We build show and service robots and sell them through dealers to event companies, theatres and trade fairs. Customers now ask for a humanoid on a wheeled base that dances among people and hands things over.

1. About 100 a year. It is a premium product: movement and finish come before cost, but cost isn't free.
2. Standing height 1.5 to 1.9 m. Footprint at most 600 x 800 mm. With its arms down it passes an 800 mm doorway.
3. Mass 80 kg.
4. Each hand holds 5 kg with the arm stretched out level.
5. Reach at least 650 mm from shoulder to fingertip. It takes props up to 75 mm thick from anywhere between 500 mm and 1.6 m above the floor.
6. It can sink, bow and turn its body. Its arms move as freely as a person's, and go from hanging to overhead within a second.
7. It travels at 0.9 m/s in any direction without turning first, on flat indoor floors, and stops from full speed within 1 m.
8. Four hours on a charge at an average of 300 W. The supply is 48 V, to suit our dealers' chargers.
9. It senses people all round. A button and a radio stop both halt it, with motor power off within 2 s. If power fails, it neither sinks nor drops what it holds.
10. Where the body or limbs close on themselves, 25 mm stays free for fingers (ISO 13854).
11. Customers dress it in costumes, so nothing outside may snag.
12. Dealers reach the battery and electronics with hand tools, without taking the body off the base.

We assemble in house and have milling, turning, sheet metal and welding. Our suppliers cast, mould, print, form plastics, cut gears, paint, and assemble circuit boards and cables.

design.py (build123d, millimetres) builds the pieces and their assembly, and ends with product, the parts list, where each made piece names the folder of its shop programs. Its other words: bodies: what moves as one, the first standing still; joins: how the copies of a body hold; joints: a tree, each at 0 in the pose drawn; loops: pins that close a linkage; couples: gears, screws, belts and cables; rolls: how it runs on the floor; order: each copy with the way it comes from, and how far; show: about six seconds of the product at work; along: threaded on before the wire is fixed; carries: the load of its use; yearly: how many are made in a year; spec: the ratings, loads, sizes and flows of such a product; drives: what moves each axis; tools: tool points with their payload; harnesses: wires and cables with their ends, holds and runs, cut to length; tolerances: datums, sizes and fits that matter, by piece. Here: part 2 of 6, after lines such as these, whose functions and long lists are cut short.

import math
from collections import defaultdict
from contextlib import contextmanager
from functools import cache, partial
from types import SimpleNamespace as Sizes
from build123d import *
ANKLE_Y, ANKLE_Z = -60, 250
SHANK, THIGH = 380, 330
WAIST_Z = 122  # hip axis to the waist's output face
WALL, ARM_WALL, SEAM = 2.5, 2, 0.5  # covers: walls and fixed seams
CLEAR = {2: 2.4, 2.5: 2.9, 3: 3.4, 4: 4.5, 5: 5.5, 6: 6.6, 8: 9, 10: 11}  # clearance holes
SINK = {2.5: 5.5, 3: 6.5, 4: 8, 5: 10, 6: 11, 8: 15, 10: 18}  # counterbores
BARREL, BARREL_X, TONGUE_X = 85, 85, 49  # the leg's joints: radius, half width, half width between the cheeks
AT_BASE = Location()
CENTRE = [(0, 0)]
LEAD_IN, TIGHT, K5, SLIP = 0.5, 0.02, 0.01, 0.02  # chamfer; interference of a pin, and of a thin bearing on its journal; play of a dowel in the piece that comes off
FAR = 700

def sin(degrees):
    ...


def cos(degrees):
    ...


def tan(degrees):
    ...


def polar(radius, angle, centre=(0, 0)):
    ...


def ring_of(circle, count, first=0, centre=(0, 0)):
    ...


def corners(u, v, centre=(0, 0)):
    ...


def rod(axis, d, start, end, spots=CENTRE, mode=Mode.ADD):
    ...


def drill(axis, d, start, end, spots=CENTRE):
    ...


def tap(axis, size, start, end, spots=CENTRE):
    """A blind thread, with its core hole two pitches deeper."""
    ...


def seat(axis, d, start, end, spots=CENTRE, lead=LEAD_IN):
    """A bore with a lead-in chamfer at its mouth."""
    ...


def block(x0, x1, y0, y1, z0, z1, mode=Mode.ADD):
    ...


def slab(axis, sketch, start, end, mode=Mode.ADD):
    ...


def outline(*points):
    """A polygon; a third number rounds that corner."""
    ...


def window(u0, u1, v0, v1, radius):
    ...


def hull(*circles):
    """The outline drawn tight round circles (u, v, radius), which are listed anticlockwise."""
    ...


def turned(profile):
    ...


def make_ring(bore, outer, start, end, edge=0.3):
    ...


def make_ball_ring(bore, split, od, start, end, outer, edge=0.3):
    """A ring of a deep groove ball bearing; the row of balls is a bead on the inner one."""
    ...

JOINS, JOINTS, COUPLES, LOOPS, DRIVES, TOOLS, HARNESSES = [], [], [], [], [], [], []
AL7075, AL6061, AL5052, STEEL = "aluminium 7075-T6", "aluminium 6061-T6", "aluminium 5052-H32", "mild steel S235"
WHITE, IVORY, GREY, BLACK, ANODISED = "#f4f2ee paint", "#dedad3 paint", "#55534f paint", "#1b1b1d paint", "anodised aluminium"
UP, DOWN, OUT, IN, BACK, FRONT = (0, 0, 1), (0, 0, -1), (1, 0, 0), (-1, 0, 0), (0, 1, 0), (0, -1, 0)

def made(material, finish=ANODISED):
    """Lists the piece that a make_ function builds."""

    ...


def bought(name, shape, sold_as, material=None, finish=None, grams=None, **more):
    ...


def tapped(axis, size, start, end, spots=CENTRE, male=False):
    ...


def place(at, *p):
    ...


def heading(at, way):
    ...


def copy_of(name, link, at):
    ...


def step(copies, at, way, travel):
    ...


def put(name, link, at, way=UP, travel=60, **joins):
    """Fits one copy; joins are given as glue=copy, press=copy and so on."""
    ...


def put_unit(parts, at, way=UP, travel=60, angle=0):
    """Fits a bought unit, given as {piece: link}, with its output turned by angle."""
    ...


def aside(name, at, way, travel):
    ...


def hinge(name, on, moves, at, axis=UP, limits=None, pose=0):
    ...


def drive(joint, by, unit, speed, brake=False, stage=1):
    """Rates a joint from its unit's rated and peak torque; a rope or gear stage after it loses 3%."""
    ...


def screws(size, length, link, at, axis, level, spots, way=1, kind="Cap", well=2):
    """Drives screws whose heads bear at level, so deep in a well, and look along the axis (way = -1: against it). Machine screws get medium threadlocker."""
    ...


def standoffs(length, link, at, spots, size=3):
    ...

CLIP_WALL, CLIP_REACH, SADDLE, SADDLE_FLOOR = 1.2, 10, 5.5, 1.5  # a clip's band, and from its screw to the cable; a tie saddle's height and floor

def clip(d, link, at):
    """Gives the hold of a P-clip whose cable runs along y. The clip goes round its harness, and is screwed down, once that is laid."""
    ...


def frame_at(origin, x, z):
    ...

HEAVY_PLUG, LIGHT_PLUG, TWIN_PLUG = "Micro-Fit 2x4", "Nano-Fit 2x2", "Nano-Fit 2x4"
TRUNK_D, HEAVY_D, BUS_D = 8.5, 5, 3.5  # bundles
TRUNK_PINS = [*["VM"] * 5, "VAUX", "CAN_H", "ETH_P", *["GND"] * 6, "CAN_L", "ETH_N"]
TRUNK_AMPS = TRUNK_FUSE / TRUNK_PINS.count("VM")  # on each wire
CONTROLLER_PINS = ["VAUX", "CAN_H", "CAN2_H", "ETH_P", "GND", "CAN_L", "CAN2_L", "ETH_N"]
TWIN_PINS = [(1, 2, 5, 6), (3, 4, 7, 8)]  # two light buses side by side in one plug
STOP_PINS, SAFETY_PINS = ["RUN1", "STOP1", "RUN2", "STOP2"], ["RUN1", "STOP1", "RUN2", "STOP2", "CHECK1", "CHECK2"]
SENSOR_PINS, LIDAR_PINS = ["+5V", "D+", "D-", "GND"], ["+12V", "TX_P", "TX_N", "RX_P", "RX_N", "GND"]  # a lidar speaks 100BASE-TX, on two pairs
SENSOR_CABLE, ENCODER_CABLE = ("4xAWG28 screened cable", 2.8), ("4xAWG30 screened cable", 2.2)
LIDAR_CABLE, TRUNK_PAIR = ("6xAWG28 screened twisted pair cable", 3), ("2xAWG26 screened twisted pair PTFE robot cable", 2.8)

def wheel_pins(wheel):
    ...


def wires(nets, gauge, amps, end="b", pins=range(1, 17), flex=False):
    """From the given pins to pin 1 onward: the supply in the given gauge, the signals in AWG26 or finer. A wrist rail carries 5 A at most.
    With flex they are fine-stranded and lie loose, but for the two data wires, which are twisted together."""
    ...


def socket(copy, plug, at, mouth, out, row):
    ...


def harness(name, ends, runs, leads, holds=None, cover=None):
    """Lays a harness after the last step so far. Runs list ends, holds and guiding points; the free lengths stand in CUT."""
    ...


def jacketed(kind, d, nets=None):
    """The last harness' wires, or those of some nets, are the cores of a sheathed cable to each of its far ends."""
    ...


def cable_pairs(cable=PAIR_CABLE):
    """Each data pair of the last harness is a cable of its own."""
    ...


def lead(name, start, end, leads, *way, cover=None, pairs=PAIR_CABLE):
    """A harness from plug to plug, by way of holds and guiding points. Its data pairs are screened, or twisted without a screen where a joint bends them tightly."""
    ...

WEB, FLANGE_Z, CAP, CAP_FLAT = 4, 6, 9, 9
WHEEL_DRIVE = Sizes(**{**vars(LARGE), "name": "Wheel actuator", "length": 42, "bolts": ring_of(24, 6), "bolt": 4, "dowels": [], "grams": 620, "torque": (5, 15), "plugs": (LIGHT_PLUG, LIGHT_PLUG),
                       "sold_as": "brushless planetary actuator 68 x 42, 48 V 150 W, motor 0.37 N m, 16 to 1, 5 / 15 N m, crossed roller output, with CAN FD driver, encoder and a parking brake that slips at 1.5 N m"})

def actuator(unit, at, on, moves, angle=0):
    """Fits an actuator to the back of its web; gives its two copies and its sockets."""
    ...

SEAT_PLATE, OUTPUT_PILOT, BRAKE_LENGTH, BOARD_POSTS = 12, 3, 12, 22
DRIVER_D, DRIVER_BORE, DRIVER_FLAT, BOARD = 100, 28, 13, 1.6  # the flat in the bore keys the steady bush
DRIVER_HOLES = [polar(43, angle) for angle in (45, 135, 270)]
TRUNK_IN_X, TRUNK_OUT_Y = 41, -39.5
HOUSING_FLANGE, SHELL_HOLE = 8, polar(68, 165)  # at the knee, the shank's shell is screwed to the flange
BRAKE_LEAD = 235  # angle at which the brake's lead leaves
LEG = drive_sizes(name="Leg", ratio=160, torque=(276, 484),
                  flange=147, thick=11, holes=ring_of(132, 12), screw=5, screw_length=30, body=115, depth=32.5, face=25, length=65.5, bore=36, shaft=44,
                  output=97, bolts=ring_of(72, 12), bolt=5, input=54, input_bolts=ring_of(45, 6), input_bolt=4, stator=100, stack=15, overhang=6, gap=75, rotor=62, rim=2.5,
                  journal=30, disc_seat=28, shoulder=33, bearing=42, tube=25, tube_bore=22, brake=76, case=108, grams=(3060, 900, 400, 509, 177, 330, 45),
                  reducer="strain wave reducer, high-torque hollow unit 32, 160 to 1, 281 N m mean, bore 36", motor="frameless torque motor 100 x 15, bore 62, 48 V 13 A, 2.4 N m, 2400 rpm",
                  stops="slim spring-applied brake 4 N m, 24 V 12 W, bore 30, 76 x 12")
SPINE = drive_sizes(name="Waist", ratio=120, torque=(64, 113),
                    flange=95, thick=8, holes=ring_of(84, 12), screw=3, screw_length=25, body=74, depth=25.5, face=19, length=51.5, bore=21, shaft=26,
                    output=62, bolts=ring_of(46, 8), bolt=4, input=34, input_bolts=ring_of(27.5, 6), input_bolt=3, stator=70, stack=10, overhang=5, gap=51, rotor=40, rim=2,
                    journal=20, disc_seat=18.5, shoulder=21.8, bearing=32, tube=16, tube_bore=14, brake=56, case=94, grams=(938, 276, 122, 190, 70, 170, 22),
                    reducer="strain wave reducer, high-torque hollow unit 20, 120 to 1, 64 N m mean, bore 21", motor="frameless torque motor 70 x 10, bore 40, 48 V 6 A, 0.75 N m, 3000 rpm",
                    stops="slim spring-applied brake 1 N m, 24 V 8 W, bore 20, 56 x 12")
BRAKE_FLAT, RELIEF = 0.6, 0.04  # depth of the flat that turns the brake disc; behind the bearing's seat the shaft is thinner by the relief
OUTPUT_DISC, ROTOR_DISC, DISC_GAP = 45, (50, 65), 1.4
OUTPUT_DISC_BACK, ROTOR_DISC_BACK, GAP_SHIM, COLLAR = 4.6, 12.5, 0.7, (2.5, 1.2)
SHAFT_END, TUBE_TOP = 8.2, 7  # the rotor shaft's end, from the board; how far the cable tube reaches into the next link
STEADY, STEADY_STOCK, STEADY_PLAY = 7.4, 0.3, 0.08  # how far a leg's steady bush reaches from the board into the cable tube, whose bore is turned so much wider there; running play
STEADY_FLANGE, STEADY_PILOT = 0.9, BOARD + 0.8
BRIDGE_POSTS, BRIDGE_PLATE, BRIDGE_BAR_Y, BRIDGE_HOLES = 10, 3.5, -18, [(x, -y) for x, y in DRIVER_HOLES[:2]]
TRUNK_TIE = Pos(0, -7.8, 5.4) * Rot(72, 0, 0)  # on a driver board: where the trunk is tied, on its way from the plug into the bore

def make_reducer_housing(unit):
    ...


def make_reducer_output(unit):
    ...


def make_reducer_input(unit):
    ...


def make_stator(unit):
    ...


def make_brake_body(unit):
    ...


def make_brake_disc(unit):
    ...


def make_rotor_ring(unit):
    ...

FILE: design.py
def housing_profile(unit):
    """The reducer's input locates the rotor; the rear bearing floats in its H7 seat."""
    top, neck = -SEAT_PLATE, -unit.depth - 1
    outside = [(unit.case / 2, top, LEAD_IN)] if unit is SPINE else [(73, top, LEAD_IN), (73, top - HOUSING_FLANGE, LEAD_IN), (61, top - HOUSING_FLANGE), (61, neck - 4, 1), (unit.case / 2, neck - 4)]
    return [(unit.body / 2, top, LEAD_IN), *outside, (unit.case / 2, unit.back, 1), (unit.bearing / 2 - 1.5, unit.back), (unit.bearing / 2 - 1.5, unit.floor - 7.2),
            (unit.bearing / 2, unit.floor - 7.2), (unit.bearing / 2, unit.floor, LEAD_IN), (unit.stator / 2 - unit.rim, unit.floor), (unit.stator / 2 - unit.rim, unit.stack_end),
            (unit.stator / 2 + 0.03, unit.stack_end), (unit.stator / 2 + 0.03, neck, LEAD_IN), (unit.body / 2, neck)]


def motor_housing(unit):
    with BuildPart() as housing:
        turned(housing_profile(unit))
        (tap if unit is SPINE else drill)("z", unit.screw, -SEAT_PLATE, -SEAT_PLATE - HOUSING_FLANGE, unit.holes)
        (tap if unit is SPINE else drill)("z", 3, unit.back, unit.floor, DRIVER_HOLES)
        drill("z", 3, unit.back, unit.floor, unit.brake_holes)
        if unit is LEG:
            drill("z", 4, -SEAT_PLATE, -SEAT_PLATE - HOUSING_FLANGE, [SHELL_HOLE])
        drill("x", 6.8, -unit.case / 2, 5 - unit.stator / 2, [(0, unit.lead_z)])  # phase leads
    return housing.part


def rotor_shaft_profile(unit):
    nose, journal, tail, bore = unit.input_z + 3, (unit.journal + K5) / 2, (unit.journal - RELIEF) / 2, unit.tube / 2 + 0.5
    disc, stop, end = unit.disc_seat / 2 - 0.015, unit.board + ROTOR_DISC_BACK + GAP_SHIM, unit.board + SHAFT_END
    return [(unit.input / 2, nose, LEAD_IN), (unit.rotor / 2 + 1.5, nose, LEAD_IN), (unit.rotor / 2 + 1.5, unit.stack_top), (unit.rotor / 2 - 0.02, unit.stack_top),
            (unit.rotor / 2 - 0.02, unit.input_z - 8, LEAD_IN), (unit.shoulder / 2, unit.input_z - 8), (unit.shoulder / 2, unit.floor), (journal, unit.floor), (journal, unit.floor - 7),
            (tail, unit.floor - 8), (tail, stop), (disc, stop), (disc, end, 0.2), (bore, end), (bore, unit.input_z, LEAD_IN), (unit.input / 2, unit.input_z)]


def rotor_shaft(unit):
    with BuildPart() as shaft:
        turned(rotor_shaft_profile(unit))
        drill("z", CLEAR[unit.input_bolt], unit.input_z, unit.input_z - 8, unit.input_bolts)
        block(unit.journal / 2 - BRAKE_FLAT, unit.journal, -10, 10, unit.board, unit.back - 0.5, Mode.SUBTRACT)
    return shaft.part


def steady_profile(unit):
    """A leg's tube turns on the bush's spigot. The waist's narrower tube turns in the bush's bore, and keeps its whole width for the trunk."""
    fit, flange, end = DRIVER_BORE / 2 - 0.03, unit.board + STEADY_FLANGE, unit.board - STEADY_PILOT
    outside = [(fit, end, 0.3), (fit, unit.board), (fit + 1, unit.board), (fit + 1, flange)]
    if unit is SPINE:
        return [((unit.tube + STEADY_PLAY) / 2, end, 0.3), *outside, ((unit.tube + STEADY_PLAY) / 2, flange, 0.3)]
    bore, spigot = unit.tube_bore / 2 - 0.75, (unit.tube_bore + STEADY_STOCK - STEADY_PLAY) / 2
    return [(bore, end, 2), *outside, (spigot, flange), (spigot, unit.board + STEADY, 0.3), (bore, unit.board + STEADY)]


def steady_bush(unit):
    """Carries the far end of the cable tube, centres the sensors on it, and takes the trunk's side pull. The driver board is laid over it and holds it by its flange and flat."""
    with BuildPart() as bush:
        turned(steady_profile(unit))
        block(DRIVER_FLAT - 0.1, FAR, -FAR, FAR, unit.board, -FAR, Mode.SUBTRACT)
    return bush.part


def tube_profile(unit):
    bore, outer, top, stop = unit.tube_bore / 2, unit.tube / 2 - 0.015, unit.face + TUBE_TOP, unit.board + OUTPUT_DISC_BACK + GAP_SHIM
    collar = [(outer, stop), (unit.tube / 2 + COLLAR[0], stop), (unit.tube / 2 + COLLAR[0], stop + COLLAR[1]), (outer, stop + COLLAR[1]), (outer, top, 0.3), (bore, top)]
    if unit is SPINE:
        return [(bore, unit.board - 4, 0.4), (outer, unit.board - 4, 0.3), *collar]
    end, wide = unit.board + DISC_GAP + 0.4, bore + STEADY_STOCK / 2
    return [(bore, end + STEADY), (wide, end + STEADY - 0.5), (wide, end, 0.3), (outer, end, 0.3), *collar]


def cable_tube(unit):
    """Lines the spinning bore, and brings the joint's angle back to the driver board."""
    with BuildPart() as tube:
        turned(tube_profile(unit))
    return tube.part


@made("PA12", "dark grey plastic")
def make_trunk_bridge():
    """Stands on two of a leg driver's posts. The trunk is tied to the tongue beside it, so that the joint's twist and pull end there and not in the plug."""
    under, (x, y) = BOARD + BRIDGE_POSTS, BRIDGE_HOLES[0]
    way = [(x, y, 4), (x - 10, BRIDGE_BAR_Y, 4), (10 - x, BRIDGE_BAR_Y, 4), (-x, y, 4)]
    with BuildPart() as tongue:
        slab("x", outline((-2, -4.5, 1), (5, -4.5, 1), (5, 4), (12, 4), (12, 14), (3, 14), (3, 10), (-2, 4.5)), TRUNK_D / 2 + 0.1, TRUNK_D / 2 + 5)
        for floor, mouth in ((-1, -FAR), (4, FAR)):
            block(-FAR, FAR, floor, mouth, -2, 2, Mode.SUBTRACT)  # the tie's notches
    with BuildPart() as bridge:
        for pair in zip(way, way[1:]):
            slab("z", hull(*pair), under, under + BRIDGE_PLATE)
        add(TRUNK_TIE * tongue.part)
        block(-FAR, FAR, -FAR, FAR, under + BRIDGE_PLATE, FAR, Mode.SUBTRACT)
        drill("z", CLEAR[3], under, FAR, BRIDGE_HOLES)
    return bridge.part


@made("acetal (POM)", "black plastic")
def make_leg_steady_bush():
    return steady_bush(LEG)


@made("acetal (POM)", "black plastic")
def make_waist_steady_bush():
    return steady_bush(SPINE)


@made(AL6061, "black anodised aluminium")
def make_leg_motor_housing():
    return motor_housing(LEG)


@made(AL6061, "black anodised aluminium")
def make_waist_motor_housing():
    return motor_housing(SPINE)


@made("steel C45", "blackened steel")
def make_leg_rotor_shaft():
    return rotor_shaft(LEG)


@made("steel C45", "blackened steel")
def make_waist_rotor_shaft():
    return rotor_shaft(SPINE)


@made(AL6061)
def make_leg_cable_tube():
    return cable_tube(LEG)


@made(AL6061)
def make_waist_cable_tube():
    return cable_tube(SPINE)


@made("FR4", "green")
def make_driver_board():
    with BuildPart() as board:
        rod("z", DRIVER_D, 0, BOARD)
        drill("z", DRIVER_BORE, 0, BOARD)
        block(DRIVER_FLAT, DRIVER_BORE, -DRIVER_FLAT, DRIVER_FLAT, 0, BOARD)
        drill("z", 3.2, 0, BOARD, [(x, -y) for x, y in DRIVER_HOLES])
        drill("z", 3, 0, BOARD, [spot for side in (8.35, -8.35) for spot in ((TRUNK_IN_X + 1.7, side), (side, TRUNK_OUT_Y + 1.7))])  # the headers' pegs
    return board.part


def reducer_seat(unit, axis, face, way, centre=(0, 0)):
    """The bore and the screw holes of the plate that is clamped between reducer and motor housing."""
    seat(axis, unit.body, face, face - way * SEAT_PLATE, [centre])
    drill(axis, CLEAR[unit.screw], face, face - way * SEAT_PLATE, [(u + centre[0], v + centre[1]) for u, v in unit.holes])


def output_seat(unit, axis, face, way):
    """Pilot, tube seat and sunk screws of the plate, 10 thick, that sits on a reducer's output."""
    seat(axis, unit.output, face - way * OUTPUT_PILOT, face)
    drill(axis, unit.shaft + 4, face, face + way * 2)
    seat(axis, unit.tube + 0.02, face + way * 2, face + way * TUBE_TOP)
    seat(axis, unit.tube_bore, face + way * 10, face, lead=1.5)
    drill(axis, CLEAR[unit.bolt], face, face + way * 10, unit.bolts)
    drill(axis, SINK[unit.bolt], face + way * 5, face + way * 25, unit.bolts)


def fit_disc(name, bore, shoulder, back, link, at, host):
    """An encoder disc goes on behind its shim. The retaining compound on their seat lets go when warmed."""
    shim = f"Gap shim {bore:g}"
    bought(shim, partial(make_ring, bore + 0.1, shoulder, 0, GAP_SHIM, 0.02), f"laminated shim ring {bore:g} x {shoulder:g} x 1.3, peels in leaves of 0.05", "stainless steel 304", "stainless steel")
    put(shim, link, at * Pos(0, 0, back), DOWN, 20, glue=host)
    put(name, link, at, DOWN, 20, glue=host)


def build_drive(unit, joint, at, on, moves, angle):
    """Reducer, motor and brake go into the seat plate."""
    n, spins, bearing = unit.name, f"{joint} rotor", f"thin section bearing {unit.journal} x {unit.bearing} x 7, radial"
    bought(f"{n} reducer housing", partial(make_reducer_housing, unit), unit.reducer, "alloy steel", "grey steel", unit.grams[0])
    bought(f"{n} reducer output", partial(make_reducer_output, unit), unit.reducer, "bearing steel", "bright steel", unit.grams[1], threads=tapped("z", unit.bolt, unit.face, unit.face - 8, unit.bolts))
    bought(f"{n} reducer input", partial(make_reducer_input, unit), unit.reducer, "alloy steel", "bright steel", unit.grams[2],
           threads=tapped("z", unit.input_bolt, unit.input_z, unit.input_z + 5, unit.input_bolts))
    bought(f"{n} motor stator", partial(make_stator, unit), unit.motor, "laminated steel and copper", "copper", unit.grams[3])
    bought(f"{n} motor rotor", partial(make_ring, unit.rotor, unit.gap - 1.2, unit.stack_end, unit.stack_top), unit.motor, "steel ring with neodymium magnets", "nickel", unit.grams[4])
    bought(f"{n} brake body", partial(make_brake_body, unit), unit.stops, STEEL, "zinc steel", unit.grams[5])
    bought(f"{n} brake disc", partial(make_brake_disc, unit), unit.stops, "steel with linings", "blackened steel", unit.grams[6])
    rings = partial(make_ball_ring, unit.journal, unit.journal + 6, unit.bearing, unit.floor - 7, unit.floor)
    bought(f"{n} bearing outer ring", partial(rings, True), bearing, "bearing steel", "ground steel", 13)
    bought(f"{n} bearing inner ring", partial(rings, False), bearing, "bearing steel", "ground steel", 10)
    bought(f"{n} rotor encoder ring", partial(make_rotor_ring, unit), f"magnetic nonius encoder disc {ROTOR_DISC[1]}, 64 / 63 pole pairs, bore {unit.disc_seat}", "aluminium", "black anodised aluminium", 30)
    bought(f"{n} output encoder ring", partial(make_ring, unit.tube, OUTPUT_DISC, unit.board + DISC_GAP, unit.board + OUTPUT_DISC_BACK),
           f"magnetic nonius encoder disc {OUTPUT_DISC}, 32 / 31 pole pairs, bore {unit.tube}", "steel", "blackened steel", 25)

    _, output, wave = put_unit({f"{n} reducer housing": on, f"{n} reducer output": moves, f"{n} reducer input": spins}, at, UP, 42, angle)
    shaft = put(f"{n} rotor shaft", spins, at, DOWN)
    screws(unit.input_bolt, 12, spins, at, "z", unit.input_z - 8, unit.input_bolts, -1)
    rotor = put(f"{n} motor rotor", spins, at, DOWN, glue=shaft)
    _, inner = put_unit({f"{n} bearing outer ring": on, f"{n} bearing inner ring": spins}, at, DOWN, 40)  # pressed on by its inner ring
    with aside(f"{joint} motor", at, DOWN, 90):
        housing = put(f"{n} motor housing", on, at)
        stator = put(f"{n} motor stator", on, at, UP, 70, glue=housing)
    JOINS.append([inner, shaft, "press"])
    screws(unit.screw, unit.screw_length, on, at, "z", unit.thick, unit.holes, well=16)
    brake, _ = put_unit({f"{n} brake body": on, f"{n} brake disc": spins}, at, DOWN, 30)
    screws(3, 16, on, at, "z", unit.back + 2 - BRAKE_LENGTH, unit.brake_holes, -1, "Button")
    fit_disc(f"{n} rotor encoder ring", unit.disc_seat, unit.journal + 1, unit.board + ROTOR_DISC_BACK, spins, at, shaft)
    standoffs(BOARD_POSTS, on, at * Pos(0, 0, unit.back) * Rot(180, 0, 0), [(x, -y) for x, y in DRIVER_HOLES])
    hinge(spins, on, spins, at)
    COUPLES.append({"follows": spins, "drive": joint, "ratio": -unit.ratio, "between": [wave, output], "unit": True})
    return Sizes(unit=unit, joint=joint, at=at, on=on, moves=moves, by=(stator, rotor), brake=brake)


def close_drive(built, tube):
    """Output encoder ring, steady bush, driver board, and the leads of motor and brake."""
    unit, at = built.unit, built.at
    built.board_at = at * Pos(0, 0, unit.board) * Rot(180, 0, 0)
    fit_disc(f"{unit.name} output encoder ring", unit.tube, unit.tube + 2 * COLLAR[0], unit.board + OUTPUT_DISC_BACK, built.moves, at, tube)
    put(f"{unit.name} steady bush", built.on, at, DOWN, 15)
    board = put("Driver board", built.on, built.board_at, UP, 30)
    screws(3, 6, built.on, at, "z", unit.board - BOARD, DRIVER_HOLES[2:] if unit is LEG else DRIVER_HOLES, -1, "Button")
    if unit is LEG:
        standoffs(BRIDGE_POSTS, built.on, built.board_at * Pos(0, 0, BOARD), BRIDGE_HOLES)
    name = built.joint.capitalize()
    winding = {**socket(built.by[0], "lead", at, (unit.rim + 1 - unit.stator / 2, 0, unit.lead_z), IN, BACK), "pitch": 2}
    lead(f"{name} motor lead", winding, {"board": board, "ref": "J3", "fitted_in_place": True},
         [[net, f"a.{pin}", f"b.{pin}", f"AWG{16 if unit is LEG else 18} {colour} PTFE", 13 if unit is LEG else 6] for pin, (net, colour) in enumerate((("U", "red"), ("V", "yellow"), ("W", "black")), 1)],
         place(at, -unit.case / 2 - 3, 0, unit.lead_z), place(at, -66 if unit is LEG else -71, 0, unit.back - 8))
    coil = at * Rot(0, 0, BRAKE_LEAD)
    lead(f"{name} brake lead", socket(built.brake, "lead", coil, (unit.brake / 2, 0, unit.back - 7), OUT, BACK), {"board": board, "ref": "J4"},
         [["VBRAKE", "a.1", "b.1", "AWG26 red silicone", 0.5], ["BRAKE", "a.2", "b.2", "AWG26 black silicone", 0.5]], place(coil, 59, 0, unit.board + 5))
    return board


def leg_trunk(name, built, board, end, *way):
    """Lays the trunk from a leg driver through its drive's bore, and ties it to the bridge, which then goes over it."""
    tie = {"at": place(built.board_at * TRUNK_TIE), "along": heading(built.board_at * TRUNK_TIE, DOWN)}
    lead(name, {"board": board, "ref": "J2", "fitted_in_place": True}, end, wires(TRUNK_PINS, 18, TRUNK_AMPS), tie, *way, cover="ties", pairs=TRUNK_PAIR)
    tie["tie"] = tie["after"] = put("Trunk bridge", built.on, built.board_at, UP, 20)
    screws(3, 8, built.on, built.board_at, "z", BOARD + BRIDGE_POSTS + BRIDGE_PLATE, BRIDGE_HOLES, kind="Button")


# ---------------------------------------------------------------- base
BASE_X, BASE_Y, BASE_DRAFT, BASE_WALL = 267, 332, 3, 3  # half sizes at the floor
BASE_PLAN = [(193, -BASE_Y), (BASE_X, -180), (BASE_X, 232), (200, BASE_Y)]
SKIRT_Z, DECK_Z, LIDAR_DECK_Z, REAR_DECK_Z = 28, 165, 205, 245
REAR_STEP_Y, LIDAR_DECK_X, LIDAR_DECK_Y, STEP_LEAN = 62, 85, 0, 38  # feet of the two raised decks
CHASSIS_Z, CHASSIS, CHASSIS_BEND, CHASSIS_Y = 43, 4, 8, 318  # underside, sheet, bend radius, half length
CHASSIS_TOP = CHASSIS_Z + CHASSIS
LIP_Y, LIP_HEIGHT = 128, 56  # the chassis' turned-up sides
RAIL_X, RAIL_W, RAIL_H, RAIL_WALL, RAIL_R, RAIL_Y = 50, 40, 30, 4, 6, (-316, 316)
RAIL_TOP, PAD = CHASSIS_TOP + RAIL_H, 10
PAD_TOP = RAIL_TOP + PAD
WHEEL_X, WHEEL_Y, WHEEL_D, WHEEL_W, ROLLERS, ROLLER_D = 168, 232, 152, 50, 9, 26
BRACKET_X, BUTTRESS, BRACKET_BOLTS = 130, 28, corners(42, 13.5, (0, -8.5))  # inner face of a wheel bracket, and how far its feet reach inward
PEDESTAL_BOLTS = [(x, y) for x in (-5, 55) for y in (-57, -19, 19, 57)]
# The cover is parted behind the ankle. The rear part lifts off the battery and the boards on slack leads; the front part then slides off forward with its lidar.
BASE_SEAM = 24
PANEL_SCREWS, PANEL_SCREW_Z = (-112, BASE_SEAM - 18, BASE_SEAM + 18, 112), 88
LIDARS = [(150, -230, LIDAR_DECK_Z), (-150, 226, REAR_DECK_Z)]
LIDAR_DROP, LIDAR_HOLES, STAND_REACH, STAND_FOOT, STAND_HOLES = 45, corners(24, 18), 94, 32, (-18, 18)
BATTERY_Y, BATTERY_H, BATTERY_BOLTS = 214, 156, corners(RAIL_X, 93)
POST_Y, BUFFER = -215, 10  # two posts with rubber buffers carry the front deck
POWER_Y, POWER_BOARD, POWER_HOLES, MAIN_FUSE = 68, (170, 76), corners(RAIL_X, 31), (-40, 18)
CONTROLLER_AT, CONTROLLER_BOLTS = (190, 0), corners(35, 66)
FLOOR_CLIPS = [(96, -70), (96, 70), (-96, -70), (-96, 70)]
REAR_FITTINGS = {"stop": (120, 205, 22.5), "charge": (-115, 180, 16.5), "power": (112, 160, 16.5)}  # x, z, hole
SONARS, SONAR_Z, SONAR_D = (-129, 129), 142, 16.5
FRONT_NOTCH = (62, 48)  # half width, top
NOSE_SCREWS, NOSE_SCREW_Z, UPPER_PANEL_SCREW, INSERT_D = (-70, 70), 102, (-120, 144), 5.6
NOSE_SHEET, NOSE_HALF, NOSE_HEIGHT, NOSE_BOLT_Y, NOSE_HEEL = 3, 80, 34, -302, -293  # the angle behind the front screws
END_HOLES = [*((1, fitting) for fitting in REAR_FITTINGS.values()), *((-1, (x, SONAR_Z, SONAR_D)) for x in SONARS), *((-1, (x, NOSE_SCREW_Z, CLEAR[4])) for x in NOSE_SCREWS)]
RESISTOR_AT, RESISTOR_BOLTS = (-190, -20), corners(18.5, 17.5)[::2]


def side_wall(side, y, z, out=0):
    """A place on the cover's side; z looks out."""
    return Pos(side * (BASE_X - z * tan(BASE_DRAFT)), y, z) * Rot(0, side * (90 - BASE_DRAFT), 0) * Pos(0, 0, out)


def end_wall(side, x, z):
    return Pos(x, side * (BASE_Y - z * tan(BASE_DRAFT)), z) * Rot(-side * (90 - BASE_DRAFT), 0, 0)


def base_prism(inset, bottom, top):
    """The base's drafted outline."""
    plan = outline(*[(x, y, 55) for x, y in BASE_PLAN], *[(-x, y, 55) for x, y in BASE_PLAN[::-1]])
    with BuildPart() as prism:
        with BuildSketch(Plane.XY.offset(bottom)):
            add(plan)
            offset(amount=-inset / cos(BASE_DRAFT) - bottom * tan(BASE_DRAFT))
        extrude(amount=top - bottom, taper=BASE_DRAFT)
    return prism.part


def base_body(inset, bottom):
    """The cover's outer body, or with an inset the room under it."""
    deck, shift, blend = DECK_Z - inset, inset * tan(45 - STEP_LEAN / 2), 22
    step_top = REAR_STEP_Y + shift + (REAR_DECK_Z - DECK_Z) * tan(STEP_LEAN)
    with BuildPart() as shape:
        slab("x", outline((-FAR, -10), (FAR, -10), (FAR, REAR_DECK_Z - inset), (step_top, REAR_DECK_Z - inset, blend - inset), (REAR_STEP_Y + shift, deck, blend + inset), (-FAR, deck)), -FAR, FAR)
        extrude(Pos(0, 0, deck) * window(LIDAR_DECK_X + shift, 500, -600, LIDAR_DECK_Y - shift, 62 - shift), amount=LIDAR_DECK_Z - DECK_Z, taper=STEP_LEAN)
        for z, radius in ((LIDAR_DECK_Z - inset, blend - inset), (deck, blend + inset)):
            fillet([e for e in shape.edges() if abs(e.center().Z - z) < 0.01 and 0 < e.center().X < 600 and -650 < e.center().Y < 10], radius)
        add(base_prism(inset, bottom, 300), mode=Mode.INTERSECT)
        decks = [e for f in shape.faces() if f.normal_at().Z > 0.3 for e in f.edges()]
        fillet([e for e in decks if decks.count(e) == 1], 12 - inset)
    return shape.part


def base_cover(end):
    with BuildPart() as cover:
        add(base_body(0, SKIRT_Z))
        add(base_body(BASE_WALL, SKIRT_Z - 5), mode=Mode.SUBTRACT)
        slab("z", window(-46, 46, ANKLE_Y - 78, BASE_SEAM - end * 6, 5), 150, 200, Mode.SUBTRACT)
        block(-FAR, FAR, BASE_SEAM + end * SEAM, -end * FAR, 0, FAR, Mode.SUBTRACT)
        drill("z", 48, 190, 260, [spot[:2] for spot in LIDARS])
        block(-FRONT_NOTCH[0], FRONT_NOTCH[0], -FAR, -300, 0, FRONT_NOTCH[1], Mode.SUBTRACT)
        for side, (x, z, d) in END_HOLES:
            with Locations(end_wall(side, x, z)):
                Cylinder(d / 2, 12, mode=Mode.SUBTRACT)
        with Locations(*[side_wall(side, y, PANEL_SCREW_Z) for side in (1, -1) for y in PANEL_SCREWS]):
            Cylinder(CLEAR[4] / 2, 12, mode=Mode.SUBTRACT)
        with Locations(*[side_wall(side, *UPPER_PANEL_SCREW) for side in (1, -1)]):
            Cylinder(INSERT_D / 2, 12, mode=Mode.SUBTRACT)
    return cover.part


@made("ABS", WHITE)
def make_front_base_cover():
    return base_cover(-1)


@made("ABS", WHITE)
def make_rear_base_cover():
    return base_cover(1)


def panel_screws(side, end):
    return [side_wall(side, y, z) for y, z in (*((y, PANEL_SCREW_Z) for y in PANEL_SCREWS), UPPER_PANEL_SCREW) if (y - BASE_SEAM) * end > 0]


def corner_panel(side, end):
    """A grey bumper panel, from the middle of the side round one corner."""
    edge = outline((-318, 16, 6), (-135, 16, 8), (-125, 40, 8), (125, 40, 8), (135, 16, 8), (316, 16, 6), (316, REAR_DECK_Z - 10, 20), (128, REAR_DECK_Z - 10, 20),
                   (66, DECK_Z - 8, 30), (-318, DECK_Z - 8, 20))
    with BuildPart() as panel:
        add(base_prism(-WALL - 0.6, 5, 260))
        add(base_prism(-0.6, 0, 270), mode=Mode.SUBTRACT)
        slab("x", edge, side * 170, side * FAR, Mode.INTERSECT)
        block(-FAR, FAR, BASE_SEAM + end * SEAM, -end * FAR, 0, FAR, Mode.SUBTRACT)
        with Locations(*panel_screws(side, end)):
            Cylinder(9, 1, align=(Align.CENTER, Align.CENTER, Align.MIN))
            Cylinder(CLEAR[4] / 2, 12, mode=Mode.SUBTRACT)
    return panel.part


@made("PA12", GREY)
def make_front_left_panel():
    return corner_panel(1, -1)


@made("PA12", GREY)
def make_front_right_panel():
    return corner_panel(-1, -1)


@made("PA12", GREY)
def make_rear_left_panel():
    return corner_panel(1, 1)


@made("PA12", GREY)
def make_rear_right_panel():
    return corner_panel(-1, 1)


LIP_X = BASE_X - CHASSIS_Z * tan(BASE_DRAFT) - BASE_WALL / cos(BASE_DRAFT)  # where the lip's outer face would meet the underside
BRACKET_HOLES = [(side * (BRACKET_X + x), end * WHEEL_Y + y) for side in (1, -1) for end in (1, -1) for y, x in BRACKET_BOLTS]
STAND_PLACES = [Pos(x, y, 0) * Rot(0, 0, 0 if y < 0 else 180) for x, y, _ in LIDARS]
CHASSIS_THREADS = [*((RESISTOR_AT[0] + x, RESISTOR_AT[1] + y) for x, y in RESISTOR_BOLTS),
                   *((CONTROLLER_AT[0] + x, CONTROLLER_AT[1] + y) for x, y in CONTROLLER_BOLTS), *((x + math.copysign(CLIP_REACH, x), y) for x, y in FLOOR_CLIPS),
                   *(place(at, x, STAND_REACH + STAND_FOOT - 8, 0)[:2] for at in STAND_PLACES for x in STAND_HOLES)]


def chassis_outline(half_width):
    """Its four wings spring a little, and keep all wheels on the floor."""
    quarter = [(half_width, LIP_Y), (BRACKET_X + 11, LIP_Y, 8), (BRACKET_X + 11, CHASSIS_Y, 20)]
    half = [(x, -y, *r) for x, y, *r in quarter[::-1]] + quarter
    return outline(*half, *[(-x, -y, *r) for x, y, *r in half])


@made("structural steel S355", "black paint")
def make_chassis_plate():
    tip = (LIP_X - LIP_HEIGHT * sin(BASE_DRAFT), CHASSIS_Z + LIP_HEIGHT * cos(BASE_DRAFT))
    half = [(LIP_X, CHASSIS_Z, CHASSIS_BEND + CHASSIS), tip, polar(CHASSIS, 180 + BASE_DRAFT, tip), (LIP_X - CHASSIS * tan(45 + BASE_DRAFT / 2), CHASSIS_TOP, CHASSIS_BEND)]
    with BuildPart() as plate:
        slab("y", outline(*half, *[(-x, *rest) for x, *rest in half[::-1]]), -CHASSIS_Y, CHASSIS_Y)
        slab("z", chassis_outline(FAR), 0, FAR, Mode.INTERSECT)
        drill("z", CLEAR[5], CHASSIS_Z, CHASSIS_TOP, BRACKET_HOLES)
        for x, y in corners(BRACKET_X - 21.5, WHEEL_Y):
            slab("z", window(x - 23.5, x + 23.5, y - 21, y + 21, 3), CHASSIS_Z, CHASSIS_TOP, Mode.SUBTRACT)  # under the wheel actuators
        drill("z", 4, CHASSIS_Z, CHASSIS_TOP, CHASSIS_THREADS)
        with Locations(*[side_wall(side, y, PANEL_SCREW_Z) for side in (1, -1) for y in PANEL_SCREWS]):
            Cylinder(2, 20, mode=Mode.SUBTRACT)
    return plate.part


@made(STEEL, "black paint")
def make_chassis_rail():
    with BuildPart() as rail:
        slab("y", window(-RAIL_W / 2, RAIL_W / 2, -RAIL_H / 2, RAIL_H / 2, RAIL_R), *RAIL_Y)
        slab("y", window(RAIL_WALL - RAIL_W / 2, RAIL_W / 2 - RAIL_WALL, RAIL_WALL - RAIL_H / 2, RAIL_H / 2 - RAIL_WALL, RAIL_R - RAIL_WALL), *RAIL_Y, Mode.SUBTRACT)
        drill("z", 4, 0, RAIL_H, [(0, POST_Y), (0, NOSE_BOLT_Y), *((0, BATTERY_Y + y) for x, y in BATTERY_BOLTS if x > 0)])
        drill("z", 3, 0, RAIL_H, [(0, POWER_Y + y) for x, y in POWER_HOLES if x > 0])
    return rail.part


@made(STEEL, "black paint")
def make_chassis_pad():
    with BuildPart() as pad:
        slab("z", window(-60, 76, -78, 78, 8), 0, PAD)
        drill("z", 8, 0, PAD, PEDESTAL_BOLTS)
    return pad.part


@made(AL6061)
def make_wheel_bracket():
    foot = CHASSIS_TOP - WHEEL_D / 2
    with BuildPart() as bracket:
        slab("z", hull((0, 0, 38), (-62, foot - 20, 0), (62, foot - 20, 0)), -BUTTRESS, 10)
        block(-FAR, FAR, foot, -FAR, -FAR, FAR, Mode.SUBTRACT)
        block(-WHEEL_DRIVE.d / 2 - 2, WHEEL_DRIVE.d / 2 + 2, -FAR, FAR, -FAR, 0, Mode.SUBTRACT)
        block(-FAR, FAR, 6, FAR, -FAR, 0, Mode.SUBTRACT)  # blunts the buttresses' tips
        seat("z", WHEEL_DRIVE.pilot, 0, 10)
        drill("z", 42, WEB, 10)
        drill("z", CLEAR[4], 0, 10, WHEEL_DRIVE.mounts)
        drill("z", SINK[4] + 0.5, WEB, 10, WHEEL_DRIVE.mounts)
        tap("y", 5, foot, foot + 14, BRACKET_BOLTS)
    return bracket.part


ROLLER_LENGTH, ROLLER_PIN = 44, 6
WHEEL_FACE = BRACKET_X + FLANGE_Z - WHEEL_X  # the hub's seat, from the middle of the wheel


def roller_places(hand):
    return [Rot(0, 0, 360 * k / ROLLERS - 90) * Pos((WHEEL_D - ROLLER_D) / 2, 0, 0) * Rot(45 * hand, 0, 0) for k in range(ROLLERS)]


def make_wheel_hub(hand):
    with BuildPart() as hub:
        turned([(0, WHEEL_FACE), (16, WHEEL_FACE), (16, WHEEL_FACE - 1.5), (19.5, WHEEL_FACE - 1.5), (19.5, -WHEEL_W / 2), (71, -WHEEL_W / 2), (71, 2 - WHEEL_W / 2),
                (22, 2 - WHEEL_W / 2), (22, WHEEL_W / 2 - 2), (71, WHEEL_W / 2 - 2), (71, WHEEL_W / 2), (17, WHEEL_W / 2), (17, WHEEL_FACE + 5), (0, WHEEL_FACE + 5)])
        with Locations(*roller_places(hand)):
            Cylinder(ROLLER_PIN / 2, 68)
        drill("z", CLEAR[4], WHEEL_FACE, 0, WHEEL_DRIVE.bolts)
    return hub.part


def make_wheel_roller():
    with BuildPart() as roller:
        with BuildSketch(Plane.XZ):
            with BuildLine():
                crown = ThreePointArc((9.5, -ROLLER_LENGTH / 2), (ROLLER_D / 2, 0), (9.5, ROLLER_LENGTH / 2))
                Polyline(crown @ 1, (ROLLER_PIN / 2, ROLLER_LENGTH / 2), (ROLLER_PIN / 2, -ROLLER_LENGTH / 2), crown @ 0)
            make_face()
        revolve(axis=Axis.Z)
    return roller.part


STAND_SHEET, STAND_BEND, STAND_WIDTH, STAND_NOSE = 4, 4, 60, 28  # stiff enough that the wheels' rollers don't set a lidar swinging


def lidar_stand(deck):
    top, t, r = deck - LIDAR_DROP, STAND_SHEET, STAND_BEND
    with BuildPart() as stand:
        slab("x", outline((-STAND_NOSE, top), (STAND_REACH + t, top, r + t), (STAND_REACH + t, CHASSIS_TOP + t, r), (STAND_REACH + STAND_FOOT, CHASSIS_TOP + t),
                          (STAND_REACH + STAND_FOOT, CHASSIS_TOP), (STAND_REACH, CHASSIS_TOP, r + t), (STAND_REACH, top - t, r), (-STAND_NOSE, top - t)), -STAND_WIDTH / 2, STAND_WIDTH / 2)
        drill("z", CLEAR[3], top, top - t, LIDAR_HOLES)
        drill("z", CLEAR[4], CHASSIS_TOP, CHASSIS_TOP + t, [(x, STAND_REACH + STAND_FOOT - 8) for x in STAND_HOLES])
    return stand.part


@made(STEEL, "zinc steel")
def make_front_lidar_stand():
    return lidar_stand(LIDAR_DECK_Z)


@made(STEEL, "zinc steel")
def make_rear_lidar_stand():
    return lidar_stand(REAR_DECK_Z)


NOSE_Y = RAIL_TOP * tan(BASE_DRAFT) + BASE_WALL / cos(BASE_DRAFT) - BASE_Y  # where the angle's face would meet the rails


@made("steel DC01", "zinc steel")
def make_nose_angle():
    t, heel, tip = NOSE_SHEET, NOSE_HEEL, polar(NOSE_HEIGHT, 90 - BASE_DRAFT, (NOSE_Y, RAIL_TOP))
    with BuildPart() as angle:
        slab("x", outline((heel, RAIL_TOP), (NOSE_Y, RAIL_TOP, 2 * t), tip, polar(t, -BASE_DRAFT, tip), (NOSE_Y + t * tan(45 + BASE_DRAFT / 2), RAIL_TOP + t, t), (heel, RAIL_TOP + t)),
             -NOSE_HALF, NOSE_HALF)
        drill("z", CLEAR[4], RAIL_TOP, RAIL_TOP + t, [(x, NOSE_BOLT_Y) for x in (RAIL_X, -RAIL_X)])
        with Locations(*[end_wall(-1, x, NOSE_SCREW_Z) for x in NOSE_SCREWS]):
            Cylinder(2, 20, mode=Mode.SUBTRACT)
    return angle.part


def make_panel_insert():
    with BuildPart() as insert:
        turned([(2, 0), (INSERT_D / 2, 0, 0.3), (INSERT_D / 2, -BASE_WALL), (4, -BASE_WALL), (4, -BASE_WALL - 2), (2, -BASE_WALL - 2)])
    return insert.part


def make_brake_resistor():
    with BuildPart() as resistor:
        block(-24, 24, -32.5, 32.5, 0, 3.5)
        slab("y", outline((-13, 0), (13, 0), (13, 24, 5), (-13, 24, 5)), -32.5, 32.5)
        for x in (-6, -2, 2, 6):
            block(x - 1, x + 1, -FAR, FAR, 21, 24, Mode.SUBTRACT)  # fins
        drill("z", CLEAR[4], 0, 3.5, RESISTOR_BOLTS)
    return resistor.part


def make_lidar():
    with BuildPart() as lidar:
        slab("z", window(-32.5, 32.5, -32.5, 32.5, 8), 0, 36)
        turned([(0, 36), (23, 36), (23, LIDAR_DROP + 4, 2), (0, LIDAR_DROP + 4)])
        with Locations((0, 0, LIDAR_DROP + 3)):
            Sphere(18)
        drill("z", 3, 0, 7, LIDAR_HOLES)
    return lidar.part

def make_battery():
    with BuildPart() as pack:
        slab("z", window(-84, 84, -86, 86, 8), 0, BATTERY_H)
        slab("z", window(-70, 70, -100, 100, 5), 0, 4)
        drill("z", CLEAR[4], 0, 4, BATTERY_BOLTS)
    return pack.part


def make_deck_pad():
    """Squeezed by a quarter between battery and rear deck."""
    with BuildPart() as pad:
        slab("z", window(-65, 65, -65, 65, 8), BATTERY_H, REAR_DECK_Z - BASE_WALL - RAIL_TOP)
    return pad.part


def make_deck_buffer():
    with BuildPart() as buffer:
        turned([(0, -6), (2, -6, 0.4), (2, 0), (10, 0), (10, BUFFER, 1), (0, BUFFER)])
    return buffer.part


def make_controller():
    with BuildPart() as box:
        slab("z", window(-45, 45, -58, 58, 4), 0, 42)
        slab("z", window(-45, 45, -73, 73, 4), 0, 3)
        for x in range(-36, 37, 8):
            block(x - 2, x + 2, -FAR, FAR, 34, 42, Mode.SUBTRACT)  # fins
        drill("z", CLEAR[4], 0, 3, CONTROLLER_BOLTS)
    return box.part


@made("FR4", "green")
def make_power_board():
    with BuildPart() as board:
        slab("z", window(-POWER_BOARD[0] / 2, POWER_BOARD[0] / 2, -POWER_BOARD[1] / 2, POWER_BOARD[1] / 2, 3), 0, BOARD)
        drill("z", 3.2, 0, BOARD, POWER_HOLES)
        drill("z", 2.4, 0, BOARD, [MAIN_FUSE])  # the holder's peg
    return board.part


def make_panel_fitting(d, depth, head):
    """A button, socket or sensor for a round hole; the panel's face lies on z = 0."""
    with BuildPart() as fitting:
        turned([(0, -depth), (d / 2, -depth, LEAD_IN), (d / 2, 0), *head, (0, head[-1][1])])
    return fitting.part


def make_panel_nut(d):
    with BuildPart() as nut:
        slab("z", outline(*ring_of((d + 3) / cos(30), 6)), 0, 3)
        drill("z", d, 0, 3)
    return nut.part


def panel_fitting(name, sold_as, finish, grams, at, d, depth, head, plug):
    thread = {"d": d, "pitch": 1, "from": [0, 0, 0]}
    bought(name, partial(make_panel_fitting, d, depth, head), sold_as, "PA6", finish, grams, threads=[{**thread, "male": True, "to": [0, 0, -depth]}])
    bought(f"Panel nut M{d}", partial(make_panel_nut, d), f"panel nut M{d} x 1", "brass", "nickel", 3, threads=[{**thread, "male": False, "to": [0, 0, 3]}])
    copy = put(name, "base", at, UP, depth + 5)
    put(f"Panel nut M{d}", "base", at * Pos(0, 0, -BASE_WALL - 3), DOWN, depth)
    return socket(copy, plug, at, (0, 0, -depth), DOWN, OUT)


WHEELS = []


def build_base():
    """Chassis, wheels, supply and sensors; gives the ankle trunk's free end."""
    at = AT_BASE
    plate = put("Chassis plate", "base", at)
    rails = [put("Chassis rail", "base", Pos(x, 0, CHASSIS_TOP + RAIL_H / 2), weld=plate) for x in (RAIL_X, -RAIL_X)]  # MAG stitch welds
    JOINS.append([put("Chassis pad", "base", Pos(0, ANKLE_Y, RAIL_TOP), weld=rails[0]), rails[1], "weld"])
    clips = {spot: clip(HEAVY_D, "base", Pos(*spot, CHASSIS_TOP) * Rot(0, 0, 180 * (spot[0] < 0))) for spot in FLOOR_CLIPS}

    motors = {}
    for side, end in corners(1, 1):
        name, hand = f"{'front' if end < 0 else 'rear'} {'left' if side > 0 else 'right'} wheel", "Left" if side * end > 0 else "Right"
        axle = frame_at((side * BRACKET_X, end * WHEEL_Y, WHEEL_D / 2), (0, side, 0), (side, 0, 0))
        middle, sold_as = axle * Pos(0, 0, WHEEL_X - BRACKET_X), f"mecanum wheel 152 x 50, {hand.lower()} hand, 45 kg"
        bought(f"{hand} hand wheel hub", partial(make_wheel_hub, side * end), sold_as, "steel", "zinc steel", 720)
        bought(f"{hand} hand wheel roller", make_wheel_roller, sold_as, "polyurethane", "black plastic", 30)
        with aside(name, at, UP, 100):
            put("Wheel bracket", "base", axle)
            motors[side, end] = actuator(WHEEL_DRIVE, axle, "base", name)
            rollers = [copy_of(f"{hand} hand wheel roller", name, middle * spot) for spot in roller_places(side * end)]
            step([copy_of(f"{hand} hand wheel hub", name, middle), *rollers], axle, UP, 30)
            screws(4, 12, name, axle, "z", FLANGE_Z + 5, WHEEL_DRIVE.bolts)
        screws(5, 16, "base", axle, "y", CHASSIS_Z - WHEEL_D / 2, BRACKET_BOLTS, -1)
        hinge(name, "base", name, middle, (0, 0, side))
        drive(name, motors[side, end].by, WHEEL_DRIVE, 1130, True)
        WHEELS.append([name, *rollers])

    bought("Lidar", make_lidar, "360 degree lidar 65 x 65 x 66, 12 V 6.5 W, Ethernet 100BASE-TX", "aluminium", "#26302b plastic", 265, threads=tapped("z", 3, 0, 7, LIDAR_HOLES))
    lidars = []
    for name, stand, (_, _, deck) in zip(("Front", "Rear"), STAND_PLACES, LIDARS):
        with aside(f"{name.lower()} lidar", at, UP, 150):
            put(f"{name} lidar stand", "base", stand)
            lidar = put("Lidar", "base", stand * Pos(0, 0, deck - LIDAR_DROP))
            screws(3, 10, "base", stand, "z", deck - LIDAR_DROP - STAND_SHEET, LIDAR_HOLES, -1, "Button")
        screws(4, 10, "base", stand, "z", CHASSIS_TOP + STAND_SHEET, [(x, STAND_REACH + STAND_FOOT - 8) for x in STAND_HOLES], kind="Button")
        lidars.append(socket(lidar, "JST GH 6", stand, (0, 32.5, deck - LIDAR_DROP + 12), BACK, OUT))

    shelf, box, bay = Pos(0, POWER_Y, RAIL_TOP), Pos(*CONTROLLER_AT, CHASSIS_TOP), Pos(0, BATTERY_Y, RAIL_TOP)
    standoffs(10, "base", shelf, POWER_HOLES)
    power = put("Power board", "base", shelf * Pos(0, 0, 10))
    screws(3, 6, "base", shelf, "z", 10 + BOARD, POWER_HOLES, kind="Button")
    bought("Motion controller", make_controller, "fanless real-time computer, 48 V 25 W, two CAN FD lines, Ethernet switch with one single-pair and two 100BASE-TX ports, four inputs, radio stop receiver with two safety outputs and reset", "aluminium", "black anodised aluminium", 650)
    controller = put("Motion controller", "base", box)
    screws(4, 8, "base", box, "z", 3, CONTROLLER_BOLTS, kind="Button")
    bought("Battery", make_battery, "lithium battery pack 48 V 29 Ah with management, protection, 50 A fuse, thermistor and precharge", "aluminium case", "#24457a paint", 8200)
    battery = put("Battery", "base", bay)
    screws(4, 8, "base", bay, "z", 4, BATTERY_BOLTS, kind="Button")  # through the lugs of its case
    bought("Deck pad", make_deck_pad, "self-adhesive foam pad 130 x 130 x 12", "foam", "black rubber", 25)
    put("Deck pad", "base", bay, UP, 15, glue=battery)
    bought("Deck buffer", make_deck_buffer, "rubber buffer 20 x 10 with stud M4 x 6", "rubber", "black rubber", 6, threads=tapped("z", 4, 0, -6, male=True))
    posts, top = [(x, POST_Y) for x in (RAIL_X, -RAIL_X)], DECK_Z - BASE_WALL - BUFFER
    standoffs(top - RAIL_TOP, "base", Pos(0, 0, RAIL_TOP), posts, 4)
    step([copy_of("Deck buffer", "base", Pos(*spot, top)) for spot in posts], at, UP, 10)

    def port(plug, x, side):
        return socket(controller, plug, box, (x, side * 58, 22), (0, side, 0), OUT)

    def taped(x, y, floor, on, along):
        return {"by": "tape", "on": on, "at": [x, y, floor + 1.6], "along": along}

    lead("Battery lead", socket(battery, "XT90", bay, (-66, -86, 70), FRONT, OUT), {"board": power, "ref": "J1"},
         [["GND", "a.1", "b.1", "6 mm2 black silicone", 42], ["BAT", "a.2", "b.2", "6 mm2 red silicone", 42]], [-95, 86, 146], [-135, 82, 120])
    lead("Controller lead", {"board": power, "ref": "J5", "keyed": "by length"}, socket(controller, TWIN_PLUG, box, (-45, 32, 22), IN, BACK), wires(CONTROLLER_PINS, 22, 2), [100, 36, 125])
    lead("Safety lead", {"board": power, "ref": "J7"}, port("JST XH 6", -20, 1),
         [[net, f"a.{pin}", f"b.{pin}", f"AWG24 {colour}", 0.1] for pin, (net, colour) in enumerate(zip(SAFETY_PINS, ("brown", "white", "blue", "black", "grey", "pink")), 1)], [100, 85, 120], taped(140, 100, CHASSIS_TOP + 1.2, plate, OUT))
    jacketed("6x0.25 cable", 5)
    sink = Pos(*RESISTOR_AT, CHASSIS_TOP)
    bought("Brake resistor", make_brake_resistor, "aluminium-clad braking resistor 10 ohm, with leads", "aluminium", "gold anodised aluminium", 115)
    resistor = put("Brake resistor", "base", sink)
    screws(4, 8, "base", sink, "z", 3.5, RESISTOR_BOLTS, kind="Button", well=25)
    lead("Resistor lead", socket(resistor, "lead", sink, (0, 32.5, 12), BACK, OUT), {"board": power, "ref": "J8"},
         [["VDUMP", "a.1", "b.1", "AWG18 red silicone", 2], ["DUMP", "a.2", "b.2", "AWG18 black silicone", 2]], taped(-150, 56, CHASSIS_TOP + 1, plate, OUT), [-105, 56, 128])
    for side, name, ref in ((1, "Left", "J3"), (-1, "Right", "J4")):
        rear, front = motors[side, 1], motors[side, -1]
        ahead, behind = ("near", "far")[::side]
        harness(f"{name} wheel harness", {"a": {"board": power, "ref": ref, "keyed": "by length"}, "b": getattr(rear, ahead), "c": getattr(front, behind)},
                [["a", [side * 98, 105, 122], "y"], ["y", "b"], ["y", "r", "f", "c"]],
                [wire for end, wheel, pins in zip("bc", "RF", TWIN_PINS) for wire in wires(wheel_pins(wheel + name[0]), 22, 3.1, end, pins)],
                {"y": {"at": [side * 100, 160, 78], "along": BACK}, "r": clips[side * 96, 70], "f": clips[side * 96, -70]})
        cable_pairs()
    lead("Front lidar lead", lidars[0], port("JST GH 6", -20, -1), wires(LIDAR_PINS, 28, 0.6), [150, -130, 166],
         {"by": "tape", "on": "Front lidar stand-1", "at": place(STAND_PLACES[0], 0, STAND_REACH + STAND_SHEET + 1.6, 125), "along": DOWN}, pairs=None)
    jacketed(*LIDAR_CABLE)
    lead("Rear lidar lead", lidars[1], socket(controller, "JST GH 6", box, (-45, 15, 22), IN, BACK), wires(LIDAR_PINS, 28, 0.6), [-150, 122, 206], [-140, 90, 130],
         taped(-RAIL_X, 24, RAIL_TOP, rails[1], OUT), taped(RAIL_X, 24, RAIL_TOP, rails[0], OUT), pairs=None)
    jacketed(*LIDAR_CABLE)

    # The ankle trunk is plugged and clipped while the base is open. Its free end stands up through the cover's slot, and waits for the motor and its driver.
    foot = Pos(0, ANKLE_Y, ANKLE_Z)
    put("Ankle pedestal", "base", foot)
    screws(8, 20, "base", foot, "z", PAD_TOP + 11 - ANKLE_Z, PEDESTAL_BOLTS)
    trunk_end = {"ref": "J1"}
    lead("Ankle trunk", {"board": power, "ref": "J2"}, trunk_end, wires(TRUNK_PINS, 18, TRUNK_AMPS), [-10, 15, 135], clip(TRUNK_D, "base", foot * frame_at((PEDESTAL_X, 0, PEDESTAL_CLIP_Z), UP, IN)),
         place(foot, 0, -38, -100), place(foot, -14, -30, -68),
         {"by": "tape", "on": "Leg motor housing-1", "at": place(foot, -24, 0, -LEG.case / 2 - 3.8), "along": [-0.707, 0.707, 0], "after": "@ankle motor"}, place(foot, -48, 12, -66),
         cover="ties", pairs=TRUNK_PAIR)

    # The covers' leads are laid, taped and plugged below before either cover comes. Their other ends are plugged through its open end, while it is held up over the base.
    sonars, stop, charge, switch = [{}, {}], {}, {}, {}
    lead("Right sonar lead", socket(controller, "JST GH 4", box, (-45, -20, 22), IN, BACK), sonars[0], wires(SENSOR_PINS, 28, 0.05), [100, -45, 80], taped(92, -110, CHASSIS_TOP, plate, FRONT),
         [92, -148, 66], [78, -164, 84], taped(RAIL_X - 8, -165, RAIL_TOP, rails[0], IN), taped(-RAIL_X - 10, -200, RAIL_TOP, rails[1], FRONT))
    jacketed(*SENSOR_CABLE)
    lead("Left sonar lead", socket(controller, "JST GH 4", box, (-45, -40, 22), IN, BACK), sonars[1], wires(SENSOR_PINS, 28, 0.05), taped(110, -110, CHASSIS_TOP, plate, FRONT),
         [80, -162, 84], taped(RAIL_X + 10, -200, RAIL_TOP, rails[0], FRONT), [85, -255, 132])
    jacketed(*SENSOR_CABLE)
    lead("Stop lead", {"board": power, "ref": "J6"}, stop,
         [[net, f"a.{pin}", f"b.{pin}", f"AWG24 {colour}", 0.1] for pin, (net, colour) in enumerate(zip(STOP_PINS, ("brown", "white", "blue", "black")), 1)],
         [75, 112, 160], *({"by": "tape", "on": battery, "at": [85.9, y, z], "along": BACK} for y, z in ((150, 185), (205, 226))), [98, 245, 190])
    jacketed("4x0.14 cable", 3)
    lead("Charge lead", socket(battery, "XT30", bay, (-84, -45, 140), IN, UP), charge,
         [["GND", "a.1", "b.1", "AWG18 black silicone", 8], ["CHARGE", "a.2", "b.2", "AWG18 red silicone", 8]], [-106, 200, 195], [-100, 245, 172])
    lead("Power button lead", socket(battery, "JST XH 2", bay, (84, -10, 100), OUT, BACK), switch,
         [["WAKE", "a.1", "b.1", "AWG24 white silicone", 0.05], ["GND", "a.2", "b.2", "AWG24 black silicone", 0.05]], [100, 220, 150], [98, 255, 132])
    jacketed("2x0.14 cable", 3)

    put("Nose angle", "base", at)
    screws(4, 8, "base", at, "z", RAIL_TOP + NOSE_SHEET, [(x, NOSE_BOLT_Y) for x in (RAIL_X, -RAIL_X)], kind="Button")
    bought("Panel insert", make_panel_insert, "knurled brass insert M4 with a flange, for plastics", "brass", "brass", 0.9, threads=tapped("z", 4, 0, -BASE_WALL - 2))
    with aside("front base cover", at, UP, 320):
        cover = put("Front base cover", "base", at)
        for side in (1, -1):
            put("Panel insert", "base", side_wall(side, *UPPER_PANEL_SCREW), DOWN, 8, press=cover)
        for plug, x in zip(sonars, SONARS):
            plug.update(panel_fitting("Sonar", "ultrasonic range sensor 16 mm, 5 V", "#a39d94 plastic", 9, end_wall(-1, x, SONAR_Z), 16, 14, [(9.5, 0), (9.5, 1.5, 0.8)], "JST GH 4"))
    for x in NOSE_SCREWS:
        screws(4, 8, "base", end_wall(-1, x, NOSE_SCREW_Z), "z", 0, CENTRE, kind="Button")
    with aside("rear base cover", at, UP, 260):
        put("Rear base cover", "base", at)
        stop.update(panel_fitting("Stop button", "emergency stop button 22 mm, 40 mm head, twist release, 2 NC, with plug", "red plastic", 60, end_wall(1, *REAR_FITTINGS["stop"][:2]), 22, 30,
                                  [(15, 0), (15, 10), (11, 10), (11, 16), (20, 16), (20, 28, 4)], "JST XH 4"))
        charge.update(panel_fitting("Charge socket", "circular panel socket 16 mm, 2 poles, 60 V 10 A, with plug", "nickel", 14, end_wall(1, *REAR_FITTINGS["charge"][:2]), 16, 14,
                                    [(9.5, 0), (9.5, 5, 1), (6, 5), (6, 1)], "XT30"))
        switch.update(panel_fitting("Power button", "latching push button 16 mm, 60 V 1 A, with plug", "stainless steel", 14, end_wall(1, *REAR_FITTINGS["power"][:2]), 16, 22,
                                    [(9.5, 0), (9.5, 2, 1)], "JST XH 2"))
    for name, side, end in (("Front left", 1, -1), ("Front right", -1, -1), ("Rear left", 1, 1), ("Rear right", -1, 1)):
        put(f"{name} panel", "base", at, (side, 0, 0), 110)
        for spot in panel_screws(side, end):
            screws(4, 10, "base", spot, "z", WALL + 0.6, CENTRE, kind="Button")
    return trunk_end


# ---------------------------------------------------------------- leg
SEAT_X = 31  # the reducers' seats; their outputs look to the left
WEB_X, OUTPUT_X = SEAT_X - SEAT_PLATE, SEAT_X + LEG.face
CHEEK_X = (OUTPUT_X - OUTPUT_PILOT, OUTPUT_X + 10)
RING_R, CHEEK_R, BEAM_Z, BEAM_X = 75, 54, 89, SEAT_X + 10
PEDESTAL_X, PEDESTAL_CLIP_Z, HOOD_SCREWS = 11, -120, [(WEB_X + 6, z) for z in (-70, -20)]
CHEEK_CLIP_Z, TRENCH_Y, TRENCH_R, FLANGE = 68, -17.5, 11, 7  # the trunk runs in a trench between a cheek's ribs
# way: where the trunk crosses the beam; clips: side, y, z; split: the seam between the two lengths of a shell; ribs: outer face and upper end of each step; flanges: their inner edge.
SHANK_FRAME = Sizes(length=SHANK, front=-55, back=20, way=(-22, 2, 186, 236), clips=[(1, -10, 168), (-1, -10, 255)], split=197, ribs=[(80, 117)], flanges=-15,
                    screws=[(5, 135), (-40, 180), (-40, 215), (0, 287)], calf=[(30, 112), (30, 230)])
THIGH_FRAME = Sizes(length=THIGH, front=-45, back=10, way=(-28, -4, 150, 196), clips=[(-1, -16, 218)], ribs=[(77, 89), (71, 117)], flanges=-10,
                    screws=[], calf=[(30, 152), (30, 236)])
THIGH_SEAM, THIGH_PEGS, PEG_Y, PEG_GRIP = 8, [(30, 132), (30, 206)], -39, 6  # the front shell's bosses stand in the beam, and are screwed from behind
KNEE_CAP_R, KNEE_CAP_SCREWS = BARREL + 2, [polar(49, angle) for angle in (-150, -90, -30)]  # the round cover on the knee's left side
HIP_CAP_Z = THIGH - 6  # where the white shells end, and the dark cap over the hip's barrel begins
LEG_SEAM = WEB_X + 6
SHELF_Y, SHELF_Z, HIP_GROMMET_Z, GUSSET_Z, HIP_RIBS = 40, WAIST_Z - 10, 97, (106, 88), [(78, 112), (72, WAIST_Z + OUTPUT_PILOT)]
BAND_SCREWS, PELVIS_SEAM = [(-14, WAIST_Z - 3), (14, WAIST_Z - 3)], 30
PELVIS_SCREWS = {-1: [(-30, WAIST_Z - 3), (44, WAIST_Z - 3)], 1: [(60, 66), (60, 84)]}  # the front ones lie under the band
PELVIS_FORK, LAP, PELVIS_TIE = TONGUE_X + 2, 55, 2.5  # half the room between the cheeks; from the folded thigh's axis to the belly; the strip that joins the cheeks
